**Kick-off: pneumatic angular sprue gripper**

Moulding shops want a small angular gripper for the tool frame of a take-out robot. It grabs the sprue in the open mould, carries it out and drops it. We expect to sell about 500 a year as a middle-priced product.

**Grip**
- 52 N at the middle of each gripping face at 6 bar, from closed to fully open.
- Payload 1.2 kg, aiming at a factor of four against slipping.
- Sprues 3 to 12 mm thick, brought to the gripper's centreline. At least 20 mm opening at the jaw tips.
- Closed or open within 0.1 s.

**Room and mass**
- No longer than 130 mm, head no thicker than 30 mm, no heavier than 170 g.

**Interfaces**
- The frame holds its tools in 20 mm split clamps.
- One air line with a G1/8 male fitting, switched by the robot's 3/2 valve. The air is filtered, dry or oiled, 6 bar at most. The robot's stop circuit keeps the valve as it is.

**Duty and surroundings**
- Five million strokes, up to 70 °C beside the mould, with oil mist and warm sprues.
- Worn gripping faces must be changeable without taking the gripper apart.
- If someone turns the air on while the gripper is partly dismantled, nothing may fly out hard.

**Making it**
We have a general machine shop with printing, sheet metal and welding. Outside firms cast, forge, extrude, mould plastics and rubber, wind springs, heat-treat and coat. Standard machine elements come from catalogues.

---

## What 52 N asks of a 20 mm shank

The clamp fixes the outside at 20 mm, so the cylinder goes inside the shank. A 16 mm bore leaves a 2 mm wall and gives 0.6 MPa × 201 mm² = 121 N. A 12 mm bore would give only 68 N.

I put the middle of the pad 30 mm ahead of the jaw's pivot; at 31 mm, friction would leave the grip 1 N short when fully open. Each jaw then needs 52 × 30 = 1.6 N·m, plus whatever a return spring takes.

Two pads at 52 N and an assumed friction of 0.5 hold 52 N sideways, against 11.8 N of payload.

## One piston, two jaws

| Choice | Taken | Alternative | Why it loses |
|---|---|---|---|
| Drive | one cone between two rollers | a small cylinder at each jaw's tail | needs about 113 N, so nearly 16 mm of bore each, and does not centre the sprue |
| | | links from the piston | hold the piston captive, but add links and sliding pin joints inside a 12 mm slot |
| | | flat wedge | kinder line contact, but needs a guide against turning |
| Return | air closes, spring opens | spring closes, air opens | holds the sprue without air, but needs 144 N of spring closed, and the piston can overcome only about 167 N open; no spring this short is that flat |
| Cone angle, a side | 30° | 45° | 43 N at the pad before the spring takes its share |
| | | 20° | 101 N, but 13.8 mm of stroke and only 6 N to return the piston |

## Cone, rollers and pivots

The pivots stand 13 mm apart. Each roller sits 16.5 mm behind its pivot and 5 mm outboard. The jaws swing 16° each, and when open the rollers are 0.5 mm apart. The piston travels 9 mm.

- **Closed:** 121/2 × (16.5/tan 30° + 5) = 2.02 N·m per jaw, or 67 N at the pad. The spring takes 10 N, leaving 57 N before friction.
- **Open:** the same sum gives 1.82 N·m, or 61 N. The spring takes 5 N, leaving 56 N before friction.

Each roller carries 121/(2 sin 30°) = 121 N, so I use 624 ball bearings. The pivot sees about 194 N, which is 4 MPa on a 4 mm pin in a 12 mm jaw. I use a greased, reamed bore, whose wear over the gripper's life isn't shown.

The contact runs from 1.1 to 5.9 mm from the cone's axis. That leaves about 1 mm of piston travel spare at each end of the cone.

## A spring that must also send the piston home

The spring lies across the jaws, 10.8 mm ahead of the pivots. It has 1 mm wire, 8.5 mm outside diameter and ten active turns, for about 2.3 N/mm. From 27 mm free it is squeezed to 21 mm open (14 N) and 14.9 mm closed (28 N). Through the rollers this pushes the piston back with 18 N closed and 10 N open, before friction. The seal therefore has a light outer lip.

With the jaws closed the wire sees 8 × 28 × 7.5/π × 1.2, about 650 MPa, and the swinging jaws bend it as well. I specify valve spring wire, shot peened by an outside firm.

## Loading a cylinder from the nose

The bore is closed at the rear, so it needs no plug or second static seal. Piston and tools enter between the cheeks through a 16.8 mm mouth, which a free 16.3 mm seal lip passes clear. The mouth ends 1 mm behind the slot, so the lip first meets an unbroken 15° lead-in.

The price is that only the jaws keep the piston in. With them out, 121 N over the 28.6 mm that the seal's lip still runs in the bore would release 3.5 J. A 0.8 mm throttle between port and bore cuts this to an estimated 0.05 J.

## Pieces and processes at 500 a year

This volume suits bar work. Only the pad pays for a mould.

| Piece | Material | Process | What that asks of the shape |
|---|---|---|---|
| Body | aluminium 6061-T6, anodised | turned and bored from 25 mm square bar, milled, honed | slot ends in a half round; a bridge ahead of the nose stays until the nose is milled, so the vise cannot close the slot |
| Jaw, 2 | steel C45, zinc plated | milled from flat bar | one shape for both sides |
| Pad, 2 | HNBR rubber, 70 Shore A | moulded | mould parts through the studs' axes, and the grooves between the ribs run the way it opens, so nothing is undercut |
| Piston | acetal | turned, air slot milled | lands, groove and socket in one chucking |
| Cone | 100Cr6, hardened | turned, knurled, ground | run-out between shoulder and knurl |
| Cover disc | aluminium 6061-T6, anodised red | turned | round, one central hole |
| Spring | spring steel | coiled, peened | closed ends |

Bought: two 624 bearings, two 4 h6 × 12 roller pins, two 4 × 20 pivot dowels, a 16 × 10 × 2.55 lip seal and an M3 × 5 countersunk screw with a locking patch. The air line is the only connection; the piston's front vents through the slot.

## One screw frees both jaws

1. Press the cone into the piston, fit the seal, grease, and push the piston in from the nose to the floor.
2. Put a roller in each fork and press its pin flush. Push the pads' studs into their holes and pull them home by their tips.
3. Slide the left jaw in from its side and drop its pivot dowel in from above. Nothing is sprung yet.
4. Stand the spring in that jaw's pocket, press the right jaw down on it and fit the second dowel.
5. The cover disc traps both dowels under one screw. Stroke the gripper and test it for leaks.

For service, shut off the supply and lock it, then switch the robot's valve on and off until the jaws stay open, as the check valve ahead of it holds the pressure. Take off the disc and push the dowels out through 2 mm holes in the underside. Pads change with the jaws in place.

## Check against the brief

| Target | Result | Verdict |
|---|---|---|
| 52 N per pad at 6 bar | friction is estimated to leave 54 N closed and 52.7 N open; with the pads 31 mm from the pivots it would leave 51 N open, and at 30 mm that becomes 51 × 31/30 = 52.7 N | to be tested |
| 1.2 kg, factor four | 4.4 sideways; pulled endwise 3.97 on a 3 mm sprue, 3.5 on 6 mm, 2.6 on 12 mm, all at a friction of 0.5, as the ribs' grip is untested | missed endwise on all sprues; sideways to be tested |
| Sprues 3 to 12 mm, centred | pads meet at zero and open 17.0 mm at their middle; one cone moves both jaws | met |
| 20 mm at the tips | 22.3 mm where the ribbed pad faces end | met |
| 0.1 s each way | closing 9 mm at 200 mm/s = 0.045 s; opening estimated at 0.08 s | to be tested |
| 130 mm long | 116 mm closed | met |
| 30 mm thick | 25.7 mm over the disc | met |
| 170 g | 153 g | met |
| 20 mm clamp, G1/8, one line | h9 shank, 8 mm deep port, single-acting | met |
| 70 °C | 0.13 mm piston play left, less where the cone's spigot swells it | to be tested |
| Oil mist, warm sprues, dry or oiled air | HNBR and NBR stand mineral oil; the sprues' temperature isn't given, nor the grease's life in dry air shown | ask the buyer; test on dry air |
| Five million strokes | life of spring, cone, pivots and seal isn't shown | to be worked out and tested |
| Pads changed in place | studs go in from the front, but the heads must be pushed into their holes before the tips can be pulled | to be tested |
| Air on while dismantled | piston leaves at an estimated 2.5 m/s | to be tested |
| Middle price | mostly bar work and catalogue parts | not costed |

Weak spots, all still open:
- The jaws form a wedge on a thick sprue and tend to push it out. At a friction of 0.5 a 12 mm sprue slips endwise at 2.6 times the payload, so the pads have cross ribs, 1.5 mm wide and 0.75 mm high. A pull test on oily sprues must show a friction of 0.67: on 12 mm, with the jaws 11.3° open, that holds 104 N × (0.67 × cos 11.3° − sin 11.3°) = 48 N, four times the payload. The ribs may wear sooner than a flat face. If the test falls short, the sprues that miss factor four need tapered pads, which aren't in the model yet, or a smaller payload, on which we have no answer from the buyer.
- The rollers touch the cone at points. I estimate 1900 MPa closed and more on thick sprues, too high for endless life. The cone needs grease and is a wear part. Its life must be calculated before release; if it misses five million strokes, a guided flat wedge must replace it.
- The spring's fatigue margin is thin. It must be calculated with the bending included, and the wire or coil changed if it fails.
- Venting the line drops the sprue, so safety rests on the robot holding its valve. The manual requires a check valve ahead of that valve, which keeps the jaws shut when the supply fails, for a time to be tested, and a guard that keeps people out of the robot's path in case the hose tears.
- The slot is open to dirt, and the rollers swing 5.5 mm past the head's sides when the jaws close. The slot needs a cover, not yet drawn, and the buyer must confirm the room beside the head.

I won't release the gripper before the pull test has shown a friction of 0.67, nor without the check valve and the guard in its manual. The other open points and the costing must be settled first too.

design.py (build123d, millimetres) builds the pieces and their assembly, and ends with product, the parts list, where each made piece names the folder of its shop programs. Its other words: bodies: what moves as one, the first standing still; joins: how the copies of a body hold; joints: a tree, each at 0 in the pose drawn; stops: copies that meet at the end of a range; couples: gears, screws, belts and cables; followers: pushed along until they touch; springs: their two ends; order: each copy with the way it comes from, and how far; show: about six seconds of the product at work; stands: false if it is held, hung or bolted down; mounted: what a wall, door or bench holds; part_of: the larger machine; yearly: how many are made in a year; spec: the ratings, loads, sizes and flows of such a product; drives: what moves each axis; tools: tool points with their payload.

FILE: design.py
"""Pneumatic angular sprue gripper with a 20 mm clamping shank and exchangeable HNBR pads.

Air drives a piston forward in the shank. Its cone spreads the rollers in the jaws' tails, and the
pads close on the sprue. When the line is vented, a spring between the jaws opens them, and the
rollers push the piston home. x is the opening direction; y runs from the cover's centre to the air port.
"""
import math

from build123d import *


# Body
HEAD = 25  # across the square head, both ways; the nose is a half round of this diameter
HEAD_EDGE_R = 1
SHANK_D = 20  # fits the 20 mm split clamps of gripper frames, h9
SHANK_START = 34  # the 45 degree shoulder ends here
SHANK_END = 77
SHANK_CHAMFER = 1
SLOT, SLOT_CHAMFER = 12.2, 0.3  # the chamfer leads the jaws in
RELIEF_D = 13  # the slot's round end
RELIEF_FROM, RELIEF_TO = 18, 23.5
MOUTH_D = 16.8  # the piston and the reamer go in from the nose, between the cheeks; the seal's free lip passes clear
MOUTH_END = 31  # behind the slot's round end, so that the lip first touches an unbroken lead-in
LEAD_ANGLE = 15  # leads the lip into the bore, and spigot and pins into their holes
BORE_D = 16  # H8, honed to Ra 0.2 before it is anodised
BORE_END = 66  # the piston's rear stop
SUMP_D, SUMP = 15.5, 1  # left unreamed at the bore's floor
PORT_D, PORT_PITCH, PORT_DRILL, PORT_DEPTH = 9.73, 0.907, 8.8, 8  # ISO 228 G1/8 air port
PORT_CHAMFER, PORT_FLOOR = 0.3, 9.5
THROTTLE_D = 0.8  # softens the stroke; with the jaws out, 6 bar pushes the piston from its bore at only about 2.5 m/s, 0.05 J
RECESS_D, RECESS_CHAMFER = 20.6, 0.2
RECESS_DEPTH = 1.1  # leaves one diameter of thread under it
PIVOT_X, PIVOT_Y = 6.5, 3
PIVOT_HOLE_D = 4.07  # 4.045 once anodised: the pins slip in with 0.03 to 0.05 of play
PIVOT_END_PLAY = 0.7  # the longest dowel of its tolerance still lets the cover seat
PUNCH_HOLE_D = 2  # for pushing the pivot pins out from below
HOLE_CHAMFER = 0.3

# Cover disc and its screw (DIN 7991 M3)
COVER_D, COVER_T, COVER_CHAMFER = 20.4, 1.8, 0.75
COVER_HOLE_D, COVER_SINK_D = 3.4, 6.6
SCREW_D, SCREW_PITCH, SCREW_L = 3, 0.5, 5  # its thread runs right through the cheek
SCREW_HEAD_D, SCREW_RIM, SCREW_KEY, SCREW_SOCKET = 6, 0.2, 2, 1.2

# Jaw, drawn closed about its pivot: x outward, y towards the tail
OPEN_ANGLE = 16
PAD_GIVE = 0.5  # degrees past closed, as the pads flatten and wear
JAW_T = 12
JAW_EDGE = 0.25
PAD_L, PAD_W, PAD_T = 24, 12, 3
SEAT_X = PAD_T - PIVOT_X  # the pads meet on the shank's axis
FINGER_T = 6
BACK_X = SEAT_X + FINGER_T
STEP, STEP_Y, STEP_CHAMFER = 1.2, -17.8, 0.5  # puts the pad's middle 30 from the pivot, for the rated grip when fully open
INNER_X = SEAT_X - STEP
PAD_PLAY = 0.2
TIP_Y = STEP_Y - PAD_PLAY - PAD_L
TIP_R = 3
FLANK_ANGLE, FLANK_BLEND_R = 13, 12
WAIST_R = 8  # hollow between the pivot's boss and the tail
ROLLER_X, ROLLER_Y = 5, 16.5
ROLLER_TO_FLANK = 5.9
TAIL_R = 5  # 0.2 clear of the slot's round end with the jaw open and lying on a cheek
FORK, FORK_Y = 5.1, 7.5  # the lands round the pin hold the roller's inner ring, with 0.1 of play
FORK_CHAMFER = 0.5  # leads the roller in, and keeps the lands inside its outer ring
FORK_RELIEF, FORK_RELIEF_R = 5.5, 2.5  # ahead of the lands the cheeks stand clear of the outer ring
FORK_RELIEF_GAP, LAND_Y = 0.2, ROLLER_Y - 2.5  # from the fork's floor to the lands
JAW_BORE_D = 4.07  # runs greased on the pivot pin
ROLLER_PIN_HOLE_D = 3.97  # the h6 pin is 0.01 to 0.03 tight
SPRING_Y = -10.8
POCKET_D, POCKET_SINK = 10, 3  # its floor is a greased ball seat that centres the spring's end
POCKET_MOUTH_D, POCKET_MOUTH_ANGLE, POCKET_MOUTH_SHIFT = 10.6, 60, 0.4  # countersunk towards the pivot, where the spring leans
FLANK_THREAD_D, FLANK_THREAD_PITCH = 5, 0.8  # M5, empty in this version
FLANK_SINK = 0.3  # its countersink bites only on the high side of the sloping flank
STUD_COUNT, STUD_PITCH = 3, 8
STUD_BORE_D = 6.5
STUD_HOLE_D, STUD_GRIP = 4.5, 3.5
PAD_Y = TIP_Y + PAD_L / 2

# Pad
PAD_CORNER_R, PAD_EDGE_R = 3, 2.5
RIB_PITCH, RIB_H, RIB_GROOVES = 3, 0.75, 6  # cross ribs against a sprue that slips out endwise; one lies at the pad's middle
STUD_NECK_D = 4.4
STUD_NECK_L = STUD_GRIP - 0.2  # stretched when fitted, so that the pad lies tight
STUD_HEAD_D, STUD_TIP_D, STUD_L, STUD_TIP_R = 6.1, 4.3, 8.8, 0.3

# Rollers (ball bearings 624-2Z, 4 x 13 x 5) and hardened dowel pins
ROLLER_D, ROLLER_W, ROLLER_EDGE_R = 13, 5, 0.3
ROLLER_RACE_D, SHIELD_D, SHIELD_GAP, SHIELD_SINK = 6.9, 11.2, 0.05, 0.25
PIN_D, PIN_LEAD, PIN_END_R = 4, 0.63, 0.32
PIVOT_PIN_L = 20
ROLLER_PIN_L = JAW_T  # h6, a push fit in the roller; pressed until the ram lands on the jaw's face, 0.5 clear of the slot's relief

# Cone, from its shoulder towards -z
CONE_ANGLE = 30  # a side, greased; gives the rated grip, and is steep enough for the spring to return the piston
CONE_D, CONE_TIP_D, CONE_LAND = 13, 1, 1.5
SPIGOT_D, SPIGOT_L, SPIGOT_LEAD = 6.08, 12, 1  # knurled, and pressed two diameters deep into the piston
NECK_D, NECK_W, NECK_R = 5.5, 1, 0.5  # run-out for the knurl
CONE_L = CONE_LAND + (CONE_D - CONE_TIP_D) / 2 / math.tan(math.radians(CONE_ANGLE))

# Piston, from its front face towards +z, and its lip seal
PISTON_D, PISTON_CHAMFER = 15.8, 0.5  # stays free at 80 C in a clamped shank, also where the cone's spigot swells it
PISTON_TAIL_D, PISTON_TAIL = 13, 1.5  # the boss that meets the bore's floor
AIR_SLOT_W, AIR_SLOT_DEPTH = 3, 1.2  # lets the air past that boss to the whole face
SOCKET_D, SOCKET_DEPTH = 6, 14
GROOVE_D, GROOVE_W, GROOVE_LAND = 10, 3, 2.5  # housing of a 16 x 10 x 2.55 pneumatic piston seal
SEAL_W, SEAL_LIP, SEAL_BEVEL = 2.55, 0.6, 0.45
SEAL_OUTER_D, SEAL_INNER_D = 16.3, 9.5  # free lips, squeezed 12 %; the outer is light, so that the spring brings the piston home

# Spring
SPRING_WIRE = 1
SPRING_D, SPRING_COILS = 8.5, 10
SPRING_FREE = 27  # preloaded with the jaws open, to bring the piston home

# Ratings
BAR, GRIP_NEWTONS, GRAMS = 6, 52, 153
PAYLOAD_KG = 1.2  # less than a quarter of what slips sideways between the pads; endwise a thick sprue slips sooner
PISTON_SPEED = 200  # mm/s; the throttle sets it

AXIS_Z = HEAD / 2
RECESS_Z = HEAD / 2 - RECESS_DEPTH
PIVOT_FLOOR_Z = RECESS_Z - PIVOT_END_PLAY - PIVOT_PIN_L


def swung(x, y, angle=OPEN_ANGLE):
    """Where a point of the right jaw lies when the jaw stands open by this angle."""
    return Vector(PIVOT_X, PIVOT_Y) + Vector(x, y).rotate(Axis.Z, angle)


def shoulder_y(angle):
    """Where the cone's shoulder stands when it holds the jaws open by this angle."""
    roller, slope = swung(ROLLER_X, ROLLER_Y, angle), math.radians(CONE_ANGLE)
    apex = roller.Y + (ROLLER_D / 2 - roller.X * math.cos(slope)) / math.sin(slope)
    return apex + CONE_D / 2 / math.tan(slope) + CONE_LAND


PISTON_Y = shoulder_y(OPEN_ANGLE)
PISTON_L = BORE_END - PISTON_Y
STROKE = PISTON_Y - shoulder_y(0)
GROOVE_Z = PISTON_L - PISTON_TAIL - GROOVE_LAND - GROOVE_W
POCKET_X = INNER_X + POCKET_SINK
SPRING_END = swung(POCKET_X, SPRING_Y) + Vector(math.sqrt(POCKET_D**2 - SPRING_D**2) / 2, 0)
SPRING_FITTED = 2 * SPRING_END.X
BORE_START = MOUTH_END + (MOUTH_D - BORE_D) / 2 / math.tan(math.radians(LEAD_ANGLE))
THRUST = BAR / 10 * math.pi * BORE_D**2 / 4


def flank_x(y):
    """The jaw's outer flank."""
    slope = math.radians(FLANK_ANGLE)
    return ROLLER_X + ROLLER_TO_FLANK / math.cos(slope) + (y - ROLLER_Y) * math.tan(slope)


def jaw_outline():
    """The jaw seen along its pivot."""
    kink_y = ROLLER_Y - (flank_x(ROLLER_Y) - BACK_X) / math.tan(math.radians(FLANK_ANGLE))
    roller, boss_r = Vector(ROLLER_X, ROLLER_Y), -INNER_X
    outward, back = (way.rotate(Axis.Z, -FLANK_ANGLE) for way in (Vector(1, 0), Vector(0, 1)))
    outer, end = roller + outward * ROLLER_TO_FLANK, roller + back * TAIL_R
    corner = end + outward * (ROLLER_TO_FLANK - TAIL_R)
    # the waist touches both the boss and the tail
    to_boss, to_tail = boss_r + WAIST_R, TAIL_R + WAIST_R
    lean = math.degrees(math.acos((to_boss**2 + roller.length**2 - to_tail**2) / (2 * to_boss * roller.length)))
    waist = roller.normalized().rotate(Axis.Z, lean) * to_boss
    on_boss, on_tail = waist * (boss_r / to_boss), roller + (waist - roller) * (TAIL_R / to_tail)
    with BuildSketch() as outline:
        with BuildLine():
            Polyline((INNER_X, 0), (INNER_X, STEP_Y + STEP_CHAMFER), (INNER_X + STEP_CHAMFER, STEP_Y), (SEAT_X, STEP_Y),
                     (SEAT_X, TIP_Y), (BACK_X, TIP_Y), (BACK_X, kink_y), outer)
            RadiusArc(outer, corner, -TAIL_R)
            Line(corner, end)
            RadiusArc(end, on_tail, -TAIL_R)
            RadiusArc(on_tail, on_boss, WAIST_R)
            RadiusArc(on_boss, (INNER_X, 0), -boss_r)
        make_face()
        fillet(outline.vertices().sort_by_distance((BACK_X, kink_y, 0))[0], FLANK_BLEND_R)
    return outline.sketch


def make_body():
    with BuildPart() as body:
        # square bar with a round nose
        with BuildSketch():
            Circle(HEAD / 2)
            Rectangle(HEAD, SHANK_END, align=(Align.CENTER, Align.MIN))
        extrude(amount=HEAD / 2, both=True)
        rims = body.edges().group_by(Axis.Z)
        fillet([edge for edge in rims[0] + rims[-1] if edge.center().Y < SHANK_END - 1], HEAD_EDGE_R)
        # shoulder and shank
        with BuildSketch():
            Polygon((SHANK_D / 2, SHANK_START), (HEAD, SHANK_START + SHANK_D / 2 - HEAD), (HEAD, SHANK_END),
                    (SHANK_D / 2 - SHANK_CHAMFER, SHANK_END), (SHANK_D / 2, SHANK_END - SHANK_CHAMFER), align=None)
        revolve(axis=Axis.Y, mode=Mode.SUBTRACT)
        # slot for the jaws, and its round end
        with Locations((0, RELIEF_TO)):
            Box(2 * HEAD, 2 * HEAD, SLOT, align=(Align.CENTER, Align.MAX, Align.CENTER), mode=Mode.SUBTRACT)
        lips = body.edges(Select.LAST).filter_by(Plane.XY).filter_by_position(Axis.Y, -HEAD, RELIEF_FROM)
        chamfer(lips, SLOT_CHAMFER)
        with BuildSketch(Plane.YZ):
            with Locations(((RELIEF_FROM + RELIEF_TO) / 2, 0)):
                SlotCenterToCenter(RELIEF_TO - RELIEF_FROM, RELIEF_D)
        extrude(amount=HEAD, both=True, mode=Mode.SUBTRACT)
        # cylinder, bored from the nose, throttle and air port
        with BuildSketch():
            Polygon((0, -HEAD), (MOUTH_D / 2, -HEAD), (MOUTH_D / 2, MOUTH_END), (BORE_D / 2, BORE_START),
                    (BORE_D / 2, BORE_END - SUMP), (SUMP_D / 2, BORE_END - SUMP), (SUMP_D / 2, BORE_END),
                    (THROTTLE_D / 2, BORE_END), (THROTTLE_D / 2, SHANK_END - PORT_FLOOR), (PORT_DRILL / 2, SHANK_END - PORT_FLOOR),
                    (PORT_DRILL / 2, SHANK_END - PORT_DEPTH), (PORT_D / 2, SHANK_END - PORT_DEPTH),
                    (PORT_D / 2, SHANK_END - PORT_CHAMFER), (PORT_D / 2 + PORT_CHAMFER, SHANK_END), (0, SHANK_END), align=None)
        revolve(axis=Axis.Y, mode=Mode.SUBTRACT)
        # recess for the cover, its thread, and the pivot holes under it
        with Locations((0, 0, HEAD / 2)):
            Hole(RECESS_D / 2, RECESS_DEPTH)
        chamfer(body.faces().sort_by(Axis.Z)[-1].inner_wires()[0].edges(), RECESS_CHAMFER)
        with BuildSketch():
            Circle(SCREW_D / 2)
        extrude(amount=RECESS_Z, mode=Mode.SUBTRACT)
        with Locations((PIVOT_X, PIVOT_Y, RECESS_Z), (-PIVOT_X, PIVOT_Y, RECESS_Z)):
            CounterSinkHole(PIVOT_HOLE_D / 2, PIVOT_HOLE_D / 2 + HOLE_CHAMFER, RECESS_Z - PIVOT_FLOOR_Z, counter_sink_angle=90)
            Hole(PUNCH_HOLE_D / 2)
    return body.part


def fork_lands():
    """The inner skin of both cheeks, chamfered round the tail."""
    with BuildPart() as lands:
        extrude(jaw_outline(), amount=FORK / 2 + 2 * FORK_CHAMFER)
        split(bisect_by=Plane.XY.offset(FORK / 2))
        split(bisect_by=Plane.XZ.offset(-FORK_Y), keep=Keep.BOTTOM)
        chamfer(lands.edges().group_by(Axis.Z)[0].sort_by(Axis.Y)[1:], FORK_CHAMFER)
        split(bisect_by=Plane.XZ.offset(-LAND_Y), keep=Keep.BOTTOM)
        mirror(about=Plane.XY)
    return lands.part


def make_jaw():
    with BuildPart() as jaw:
        extrude(jaw_outline(), amount=JAW_T / 2, both=True)
        # the tip follows the pad's corners, and the edge break runs round it
        fillet(jaw.faces().sort_by(Axis.Y)[0].edges().filter_by(Axis.X), TIP_R)
        rims = jaw.edges().group_by(Axis.Z)
        finger = jaw.edges().filter_by_position(Axis.Y, TIP_Y - 1, TIP_Y + TIP_R + 1)
        chamfer(rims[0] + rims[-1] + finger - finger.filter_by(Axis.X), JAW_EDGE)
        # fork for the roller: chamfered lands round the pin, and a relief ahead of them
        with Locations((ROLLER_X, FORK_Y)):
            Box(HEAD, HEAD, FORK, align=(Align.CENTER, Align.MIN, Align.CENTER), mode=Mode.SUBTRACT)
        with Locations((ROLLER_X, LAND_Y)):
            Box(HEAD, HEAD, FORK + 2 * FORK_CHAMFER, align=(Align.CENTER, Align.MIN, Align.CENTER), mode=Mode.SUBTRACT)
        add(fork_lands())
        with BuildSketch(Plane.YZ):
            with Locations((FORK_Y + FORK_RELIEF_GAP, 0)):
                RectangleRounded(LAND_Y + FORK_RELIEF_R - FORK_Y - FORK_RELIEF_GAP, FORK_RELIEF, FORK_RELIEF_R, align=(Align.MIN, Align.CENTER))
        extrude(amount=HEAD, both=True, mode=Mode.SUBTRACT)
        # pivot and roller pin
        for at, d in (((0, 0), JAW_BORE_D), ((ROLLER_X, ROLLER_Y), ROLLER_PIN_HOLE_D)):
            with Locations(Pos(*at, JAW_T / 2), Pos(*at, -JAW_T / 2) * Rot(180, 0, 0)):
                CounterSinkHole(d / 2, d / 2 + HOLE_CHAMFER, JAW_T, counter_sink_angle=90)
        # spring pocket, and the tapped hole behind it
        with Locations(Pos(POCKET_X, SPRING_Y) * Rot(0, -90, 0)):
            Sphere(POCKET_D / 2, mode=Mode.SUBTRACT)
            Cylinder(POCKET_D / 2, POCKET_D, align=(Align.CENTER, Align.CENTER, Align.MIN), mode=Mode.SUBTRACT)
            Hole(FLANK_THREAD_D / 2)
        with Locations(Pos(INNER_X, SPRING_Y + POCKET_MOUTH_SHIFT) * Rot(0, -90, 0)):
            CounterSinkHole(FLANK_THREAD_D / 2, POCKET_MOUTH_D / 2, POCKET_D / 2, counter_sink_angle=POCKET_MOUTH_ANGLE)
        with Locations(Pos(flank_x(SPRING_Y) + FLANK_SINK + 1, SPRING_Y) * Rot(0, 90, 0)):
            CounterSinkHole(FLANK_THREAD_D / 2, FLANK_THREAD_D / 2 + 1, FINGER_T, counter_sink_angle=90)
        # the pad's stud heads snap out into counterbores
        with Locations(Plane.YZ.offset(BACK_X + 1) * Pos(PAD_Y, 0)):
            with GridLocations(STUD_PITCH, 0, STUD_COUNT, 1):
                CounterBoreHole(STUD_HOLE_D / 2, STUD_BORE_D / 2, FINGER_T + 1 - STUD_GRIP, FINGER_T + 1)
        with Locations(Plane(origin=(SEAT_X, PAD_Y, 0), x_dir=(0, 1, 0), z_dir=(-1, 0, 0))):
            with GridLocations(STUD_PITCH, 0, STUD_COUNT, 1):
                CounterSinkHole(STUD_HOLE_D / 2, STUD_HOLE_D / 2 + HOLE_CHAMFER, STUD_GRIP, counter_sink_angle=90)
    return jaw.part


def make_pad():
    with BuildPart() as stud:
        with BuildSketch() as half:
            Polygon((0, 0), (STUD_L, 0), (STUD_L, STUD_TIP_D / 2), (STUD_NECK_L, STUD_HEAD_D / 2),
                    (STUD_NECK_L, STUD_NECK_D / 2), (0, STUD_NECK_D / 2), align=None)
            fillet(half.vertices().sort_by_distance((STUD_L, STUD_TIP_D / 2, 0))[0], STUD_TIP_R)
        revolve(axis=Axis.X)
    with BuildPart() as pad:
        with BuildSketch(Plane.YZ):
            RectangleRounded(PAD_L, PAD_W, PAD_CORNER_R)
        extrude(amount=-PAD_T)
        fillet(pad.faces().sort_by(Axis.X)[0].edges(), PAD_EDGE_R)
        # half-round grooves leave the ribs, and run the way the mould opens
        with Locations((-PAD_T, 0)):
            with GridLocations(0, RIB_PITCH, 1, RIB_GROOVES):
                Cylinder(RIB_H, PAD_W, mode=Mode.SUBTRACT)
        with GridLocations(0, STUD_PITCH, 1, STUD_COUNT):
            add(stud.part)
    return pad.part


def make_cover():
    with BuildPart() as cover:
        Cylinder(COVER_D / 2, COVER_T, align=(Align.CENTER, Align.CENTER, Align.MIN))
        chamfer(cover.edges().sort_by(Axis.Z)[-1], COVER_CHAMFER)
        with Locations((0, 0, COVER_T)):
            CounterSinkHole(COVER_HOLE_D / 2, COVER_SINK_D / 2, counter_sink_angle=90)
    return cover.part


def make_piston():
    land_end = PISTON_L - PISTON_TAIL
    with BuildPart() as piston:
        Cylinder(PISTON_D / 2, land_end, align=(Align.CENTER, Align.CENTER, Align.MIN))
        chamfer(piston.edges().filter_by(GeomType.CIRCLE), PISTON_CHAMFER)
        Cylinder(PISTON_TAIL_D / 2, PISTON_L, align=(Align.CENTER, Align.CENTER, Align.MIN))
        with BuildSketch(Plane.XY.offset(GROOVE_Z)):
            Circle(BORE_D / 2)
            Circle(GROOVE_D / 2, mode=Mode.SUBTRACT)
        extrude(amount=GROOVE_W, mode=Mode.SUBTRACT)
        with Locations((0, 0, PISTON_L)):
            Box(BORE_D, AIR_SLOT_W, AIR_SLOT_DEPTH, align=(Align.CENTER, Align.CENTER, Align.MAX), mode=Mode.SUBTRACT)
        with Locations(Rot(180, 0, 0)):
            CounterSinkHole(SOCKET_D / 2, SOCKET_D / 2 + PISTON_CHAMFER, SOCKET_DEPTH, counter_sink_angle=90)
    return piston.part


def make_cone():
    lead_d = SPIGOT_D - 2 * SPIGOT_LEAD * math.tan(math.radians(LEAD_ANGLE))
    with BuildPart() as cone:
        with BuildSketch(Plane.XZ) as half:
            Polygon((0, -CONE_L), (CONE_TIP_D / 2, -CONE_L), (CONE_D / 2, -CONE_LAND), (CONE_D / 2, 0), (NECK_D / 2, 0),
                    (NECK_D / 2, NECK_W), (SPIGOT_D / 2, NECK_W + SPIGOT_LEAD), (SPIGOT_D / 2, SPIGOT_L - SPIGOT_LEAD),
                    (lead_d / 2, SPIGOT_L), (0, SPIGOT_L), align=None)
            fillet(half.vertices().sort_by_distance((NECK_D / 2, 0, 0))[0], NECK_R)
        revolve(axis=Axis.Z)
    return cone.part


def make_seal():
    """U-cup as sold: heel on z = 0, bevelled lips towards the air."""
    inner, outer, edge = SEAL_INNER_D / 2, SEAL_OUTER_D / 2, SEAL_W - SEAL_BEVEL
    with BuildPart() as seal:
        with BuildSketch(Plane.XZ):
            Polygon((GROOVE_D / 2, 0), (outer - SEAL_LIP, 0), (outer, edge), (outer - SEAL_BEVEL, SEAL_W),
                    (outer - SEAL_BEVEL - SEAL_LIP, SEAL_W), ((inner + outer) / 2, SEAL_W / 2),
                    (inner + SEAL_BEVEL + SEAL_LIP, SEAL_W), (inner + SEAL_BEVEL, SEAL_W), (inner, edge), align=None)
        revolve(axis=Axis.Z)
    return seal.part


def make_spring():
    with BuildPart() as spring:
        with BuildSketch():
            Circle(SPRING_D / 2)
            Circle(SPRING_D / 2 - SPRING_WIRE, mode=Mode.SUBTRACT)
        extrude(amount=SPRING_FITTED)
    return spring.part


def make_roller_outer():
    with BuildPart() as ring:
        Cylinder(ROLLER_D / 2, ROLLER_W, align=(Align.CENTER, Align.CENTER, Align.MIN))
        fillet(ring.edges().filter_by(GeomType.CIRCLE), ROLLER_EDGE_R)
        with Locations(Pos(0, 0, ROLLER_W), Rot(180, 0, 0)):
            CounterBoreHole(ROLLER_RACE_D / 2 + SHIELD_GAP, SHIELD_D / 2, SHIELD_SINK, ROLLER_W)
    return ring.part


def make_roller_inner():
    with BuildPart() as ring:
        Cylinder(ROLLER_RACE_D / 2, ROLLER_W, align=(Align.CENTER, Align.CENTER, Align.MIN))
        Hole(PIN_D / 2)
    return ring.part


def dowel(length):
    with BuildPart() as pin:
        with Locations((0, 0, PIN_LEAD)):
            Cylinder(PIN_D / 2, length - PIN_LEAD, align=(Align.CENTER, Align.CENTER, Align.MIN))
        fillet(pin.edges().sort_by(Axis.Z)[-1], PIN_END_R)
        Cone(PIN_D / 2 - PIN_LEAD * math.tan(math.radians(LEAD_ANGLE)), PIN_D / 2, PIN_LEAD, align=(Align.CENTER, Align.CENTER, Align.MIN))
    return pin.part


def make_pivot_pin():
    return dowel(PIVOT_PIN_L)


def make_roller_pin():
    return dowel(ROLLER_PIN_L)


def make_screw():
    head = SCREW_RIM + (SCREW_HEAD_D - SCREW_D) / 2
    with BuildPart() as screw:
        with BuildSketch(Plane.XZ):
            Polygon((0, 0), (0, -SCREW_L), (SCREW_D / 2, -SCREW_L), (SCREW_D / 2, -head),
                    (SCREW_HEAD_D / 2, -SCREW_RIM), (SCREW_HEAD_D / 2, 0), align=None)
        revolve(axis=Axis.Z)
        with BuildSketch():
            RegularPolygon(SCREW_KEY / 2, 6, major_radius=False)
        extrude(amount=-SCREW_SOCKET, mode=Mode.SUBTRACT)
    return screw.part


def at_axis(point):
    return [point.X, point.Y, AXIS_Z]


def mirrored(point):
    return [-point[0], point[1], point[2]]


PIVOT_AT, ROLLER_AT, SPRING_AT = at_axis(swung(0, 0)), at_axis(swung(ROLLER_X, ROLLER_Y)), at_axis(SPRING_END)
SCREW_Z = AXIS_Z + RECESS_Z + COVER_T - (COVER_SINK_D - SCREW_HEAD_D) / 2 + SCREW_RIM

if __name__ == "__main__":
    jaw, pad, pivot_pin, roller_pin = make_jaw(), make_pad(), make_pivot_pin(), make_roller_pin()
    roller_outer, roller_inner = make_roller_outer(), make_roller_inner()
    right = Pos(*PIVOT_AT) * Rot(0, 0, OPEN_ANGLE)
    left = Pos(*mirrored(PIVOT_AT)) * Rot(0, 0, -OPEN_ANGLE) * Rot(0, 180, 0)
    pivots = [Pos(*PIVOT_AT), Pos(*mirrored(PIVOT_AT))]
    rollers = [Pos(*ROLLER_AT), Pos(*mirrored(ROLLER_AT))]
    piston = Pos(0, PISTON_Y, AXIS_Z) * Rot(-90, 0, 0)
    assembly = Compound(children=[
        Pos(0, 0, AXIS_Z) * make_body(),  # Body-1
        piston * make_piston(),  # Piston-1
        piston * make_cone(),  # Cone-1
        piston * Pos(0, 0, GROOVE_Z) * make_seal(),  # Piston seal-1
        *[side * jaw for side in (right, left)],  # Jaw
        *[side * Pos(SEAT_X, PAD_Y) * pad for side in (right, left)],  # Pad
        *[at * Pos(0, 0, -ROLLER_W / 2) * roller_outer for at in rollers],  # Roller outer ring
        *[at * Pos(0, 0, -ROLLER_W / 2) * roller_inner for at in rollers],  # Roller inner ring
        *[at * Pos(0, 0, -ROLLER_PIN_L / 2) * roller_pin for at in rollers],  # Roller pin
        *[at * Pos(0, 0, PIVOT_FLOOR_Z) * pivot_pin for at in pivots],  # Pivot pin
        Pos(*mirrored(SPRING_AT)) * Rot(0, 90, 0) * make_spring(),  # Spring-1
        Pos(0, 0, AXIS_Z + RECESS_Z) * make_cover(),  # Cover disc-1
        Pos(0, 0, SCREW_Z) * Rot(0, 0, 40) * make_screw(),  # Cover screw-1
    ])

product = {
    "name": "Pneumatic angular sprue gripper, 20 mm shank, HNBR pads",
    "yearly": 500,
    "part_of": "tool frame of a take-out robot",
    "stands": False,
    "mounted": ["Body-1"],
    "pieces": {
        "Body": {"folder": "body", "material": "aluminium 6061-T6", "finish": "#232325 anodised aluminium",
                 "threads": [{"male": False, "d": PORT_D, "pitch": PORT_PITCH, "from": [0, SHANK_END, 0], "to": [0, SHANK_END - PORT_DEPTH, 0]}]},
        "Jaw": {"folder": "jaw", "material": "steel C45", "finish": "zinc steel"},
        # the pad's compound is HNBR, 70 Shore A, moulded like NBR
        "Pad": {"folder": "pad", "material": "rubber NBR", "finish": "#e8bd48 rubber"},
        "Cover disc": {"folder": "cover_disc", "material": "aluminium 6061-T6", "finish": "#a3203a anodised aluminium"},
        "Piston": {"folder": "piston", "material": "acetal (POM)", "finish": "white plastic"},
        "Cone": {"folder": "cone", "material": "bearing steel 100Cr6", "finish": "ground steel"},
        "Spring": {"folder": "spring", "material": "spring steel", "finish": "#4a403a steel"},
        "Piston seal": {"bought": "pneumatic piston lip seal 16 x 10 x 2.55, NBR u-cup, 12 bar", "material": "rubber NBR", "finish": "black rubber", "grams": 0.3},
        "Roller outer ring": {"bought": "BEARING 624", "grams": 2.2},
        "Roller inner ring": {"bought": "BEARING 624", "grams": 0.9},
        "Roller pin": {"bought": "hardened dowel pin 4 h6 x 12, steel, ground", "material": "hardened steel, 60 HRC", "finish": "ground steel", "grams": 1.18},
        "Pivot pin": {"bought": "hardened dowel pin 4 m6 x 20, steel, ISO 8734", "material": "hardened steel, 60 HRC", "finish": "ground steel", "grams": 1.97},
        "Cover screw": {"bought": "countersunk socket screw DIN 7991 M3x5, 10.9, with locking patch", "material": "steel", "finish": "blackened steel", "grams": 0.35,
                        "threads": [{"male": True, "d": SCREW_D, "pitch": SCREW_PITCH, "from": [0, 0, -SCREW_RIM - (SCREW_HEAD_D - SCREW_D) / 2], "to": [0, 0, -SCREW_L]}]},
    },
    "bodies": {
        "frame": ["Body-1", "Pivot pin-1", "Pivot pin-2", "Cover disc-1", "Cover screw-1", "Spring-1"],
        "piston": ["Piston-1", "Cone-1", "Piston seal-1"],
        "right jaw": ["Jaw-1", "Pad-1", "Roller pin-1", "Roller inner ring-1"],
        "left jaw": ["Jaw-2", "Pad-2", "Roller pin-2", "Roller inner ring-2"],
        "right roller": ["Roller outer ring-1"],
        "left roller": ["Roller outer ring-2"],
    },
    "joins": [
        # the spigot is drawn plain; its knurl stands 0.1 higher and cuts into the acetal
        ["Cone-1", "Piston-1", "press"],
        ["Pad-1", "Jaw-1", "snap"], ["Pad-2", "Jaw-2", "snap"],
        ["Roller pin-1", "Jaw-1", "press"], ["Roller pin-2", "Jaw-2", "press"],
    ],
    "joints": [
        {"name": "piston", "type": "slide", "on": "frame", "moves": "piston", "at": [0, PISTON_Y, AXIS_Z], "axis": [0, -1, 0], "range": [0, STROKE]},
        {"name": "right jaw", "type": "hinge", "on": "frame", "moves": "right jaw", "at": PIVOT_AT, "axis": [0, 0, -1], "range": [0, OPEN_ANGLE + PAD_GIVE]},
        {"name": "left jaw", "type": "hinge", "on": "frame", "moves": "left jaw", "at": mirrored(PIVOT_AT), "axis": [0, 0, 1], "range": [0, OPEN_ANGLE + PAD_GIVE]},
        {"name": "right roller", "type": "hinge", "on": "right jaw", "moves": "right roller", "at": ROLLER_AT, "axis": [0, 0, 1]},
        {"name": "left roller", "type": "hinge", "on": "left jaw", "moves": "left roller", "at": mirrored(ROLLER_AT), "axis": [0, 0, 1]},
    ],
    "followers": [
        {"joint": "right jaw", "between": ["Roller outer ring-1", "Cone-1"], "toward": -1},
        {"joint": "left jaw", "between": ["Roller outer ring-2", "Cone-1"], "toward": -1},
    ],
    "couples": [
        {"follows": "right roller", "drive": "piston", "between": ["Roller outer ring-1", "Cone-1"], "friction": True},
        {"follows": "left roller", "drive": "piston", "between": ["Roller outer ring-2", "Cone-1"], "friction": True},
    ],
    "stops": [
        {"joint": "piston", "at": 0, "between": ["Piston-1", "Body-1"]},
        # with no sprue between them; the cone has 1 mm of stroke to spare
        {"joint": "piston", "at": STROKE, "between": ["Pad-1", "Pad-2"]},
    ],
    "springs": [{"copy": "Spring-1", "from": ["left jaw", mirrored(SPRING_AT)], "to": ["right jaw", SPRING_AT]}],
    # Supply: filtered air, 6 bar at most, from the robot's 3/2 valve to the G1/8 port; 2 cm3 a stroke.
    # Through the throttle the jaws close in 0.05 s and open in 0.08 s.
    # The piston's front vents through the slot. This version has no sensor, board or cable.
    "drives": [{"joint": "piston", "by": ["Body-1", "Piston-1"], "rated": round(THRUST), "peak": round(THRUST), "speed": PISTON_SPEED}],
    "tools": [{"on": "Pad-1", "at": at_axis(swung(SEAT_X - PAD_T, PAD_Y)), "payload_kg": PAYLOAD_KG}],
    "order": [
        {"put": ["Body-1"]},
        {"group": "piston", "steps": [
            {"put": ["Piston-1"]},
            {"put": ["Cone-1"], "from": [0, -1, 0], "travel": 16},
            {"put": ["Piston seal-1"], "from": [0, 1, 0], "travel": 10}]},
        {"put": ["@piston"], "from": [0, -1, 0], "travel": 85},
        # the jaw lies in a nest; one arm holds the roller by its rim, the other presses the pin flush
        {"group": "right jaw", "steps": [
            {"put": ["Jaw-1"]},
            {"put": ["Roller outer ring-1", "Roller inner ring-1"], "from": [0, 1, 0], "travel": 16},
            {"put": ["Roller pin-1"], "from": [0, 0, 1], "travel": 14},
            {"put": ["Pad-1"], "from": list(Vector(-1, 0).rotate(Axis.Z, OPEN_ANGLE)), "travel": 11}]},
        {"group": "left jaw", "steps": [
            {"put": ["Jaw-2"]},
            {"put": ["Roller outer ring-2", "Roller inner ring-2"], "from": [0, 1, 0], "travel": 16},
            {"put": ["Roller pin-2"], "from": [0, 0, 1], "travel": 14},
            {"put": ["Pad-2"], "from": list(Vector(1, 0).rotate(Axis.Z, -OPEN_ANGLE)), "travel": 11}]},
        # the shank is clamped with the left flank down; one arm holds a jaw, the other pushes its pin to the floor
        {"put": ["@left jaw"], "from": [-1, 0, 0], "travel": 16},
        {"put": ["Pivot pin-2"], "from": [0, 0, 1], "travel": 25},
        # the spring stands in the pinned jaw's pocket, and that jaw's roller rests on the cone
        {"put": ["Spring-1"], "from": [1, 0, 0], "travel": 25},
        {"put": ["@right jaw"], "from": [1, 0, 0], "travel": 20},
        {"put": ["Pivot pin-1"], "from": [0, 0, 1], "travel": 25},
        {"put": ["Cover disc-1"], "from": [0, 0, 1], "travel": 5},
        {"put": ["Cover screw-1"], "from": [0, 0, 1], "travel": 8},
    ],
    "show": [
        {"move": {"piston": STROKE}, "seconds": 1.5},
        {"move": {"piston": STROKE}, "seconds": 0.8},
        {"move": {"piston": 0}, "seconds": 1.2},
        {"move": {"piston": STROKE}, "seconds": 0.6},
        {"move": {"piston": STROKE}, "seconds": 0.8},
        {"move": {"piston": 0}, "seconds": 1},
    ],
    "spec": {
        "grams": GRAMS,
        "mates": [["Body-1", "G1/8"]],
        # one piston closes both jaws, so both their moments stand on the right one
        "work": [{"drive": "piston", "by": "fluid", "out": "right jaw", "travel": OPEN_ANGLE, "newtons": 2 * GRIP_NEWTONS * -PAD_Y, "rated": THRUST}],
        "loads": [{"in": "Body-1", "bar": BAR}, {"on": "Pad-1", "newtons": GRIP_NEWTONS, "way": [1, 0, 0]}, {"on": "Pad-2", "newtons": GRIP_NEWTONS, "way": [-1, 0, 0]}],
        # "out" is the closed room behind the piston; the air leaves again by the port
        "flows": [{"of": "air", "bar": BAR, "in": [0, SHANK_END - 1, AXIS_Z], "out": [0, BORE_END - 1, AXIS_Z], "open": {"piston": STROKE}, "bore": THROTTLE_D}],
    },
}
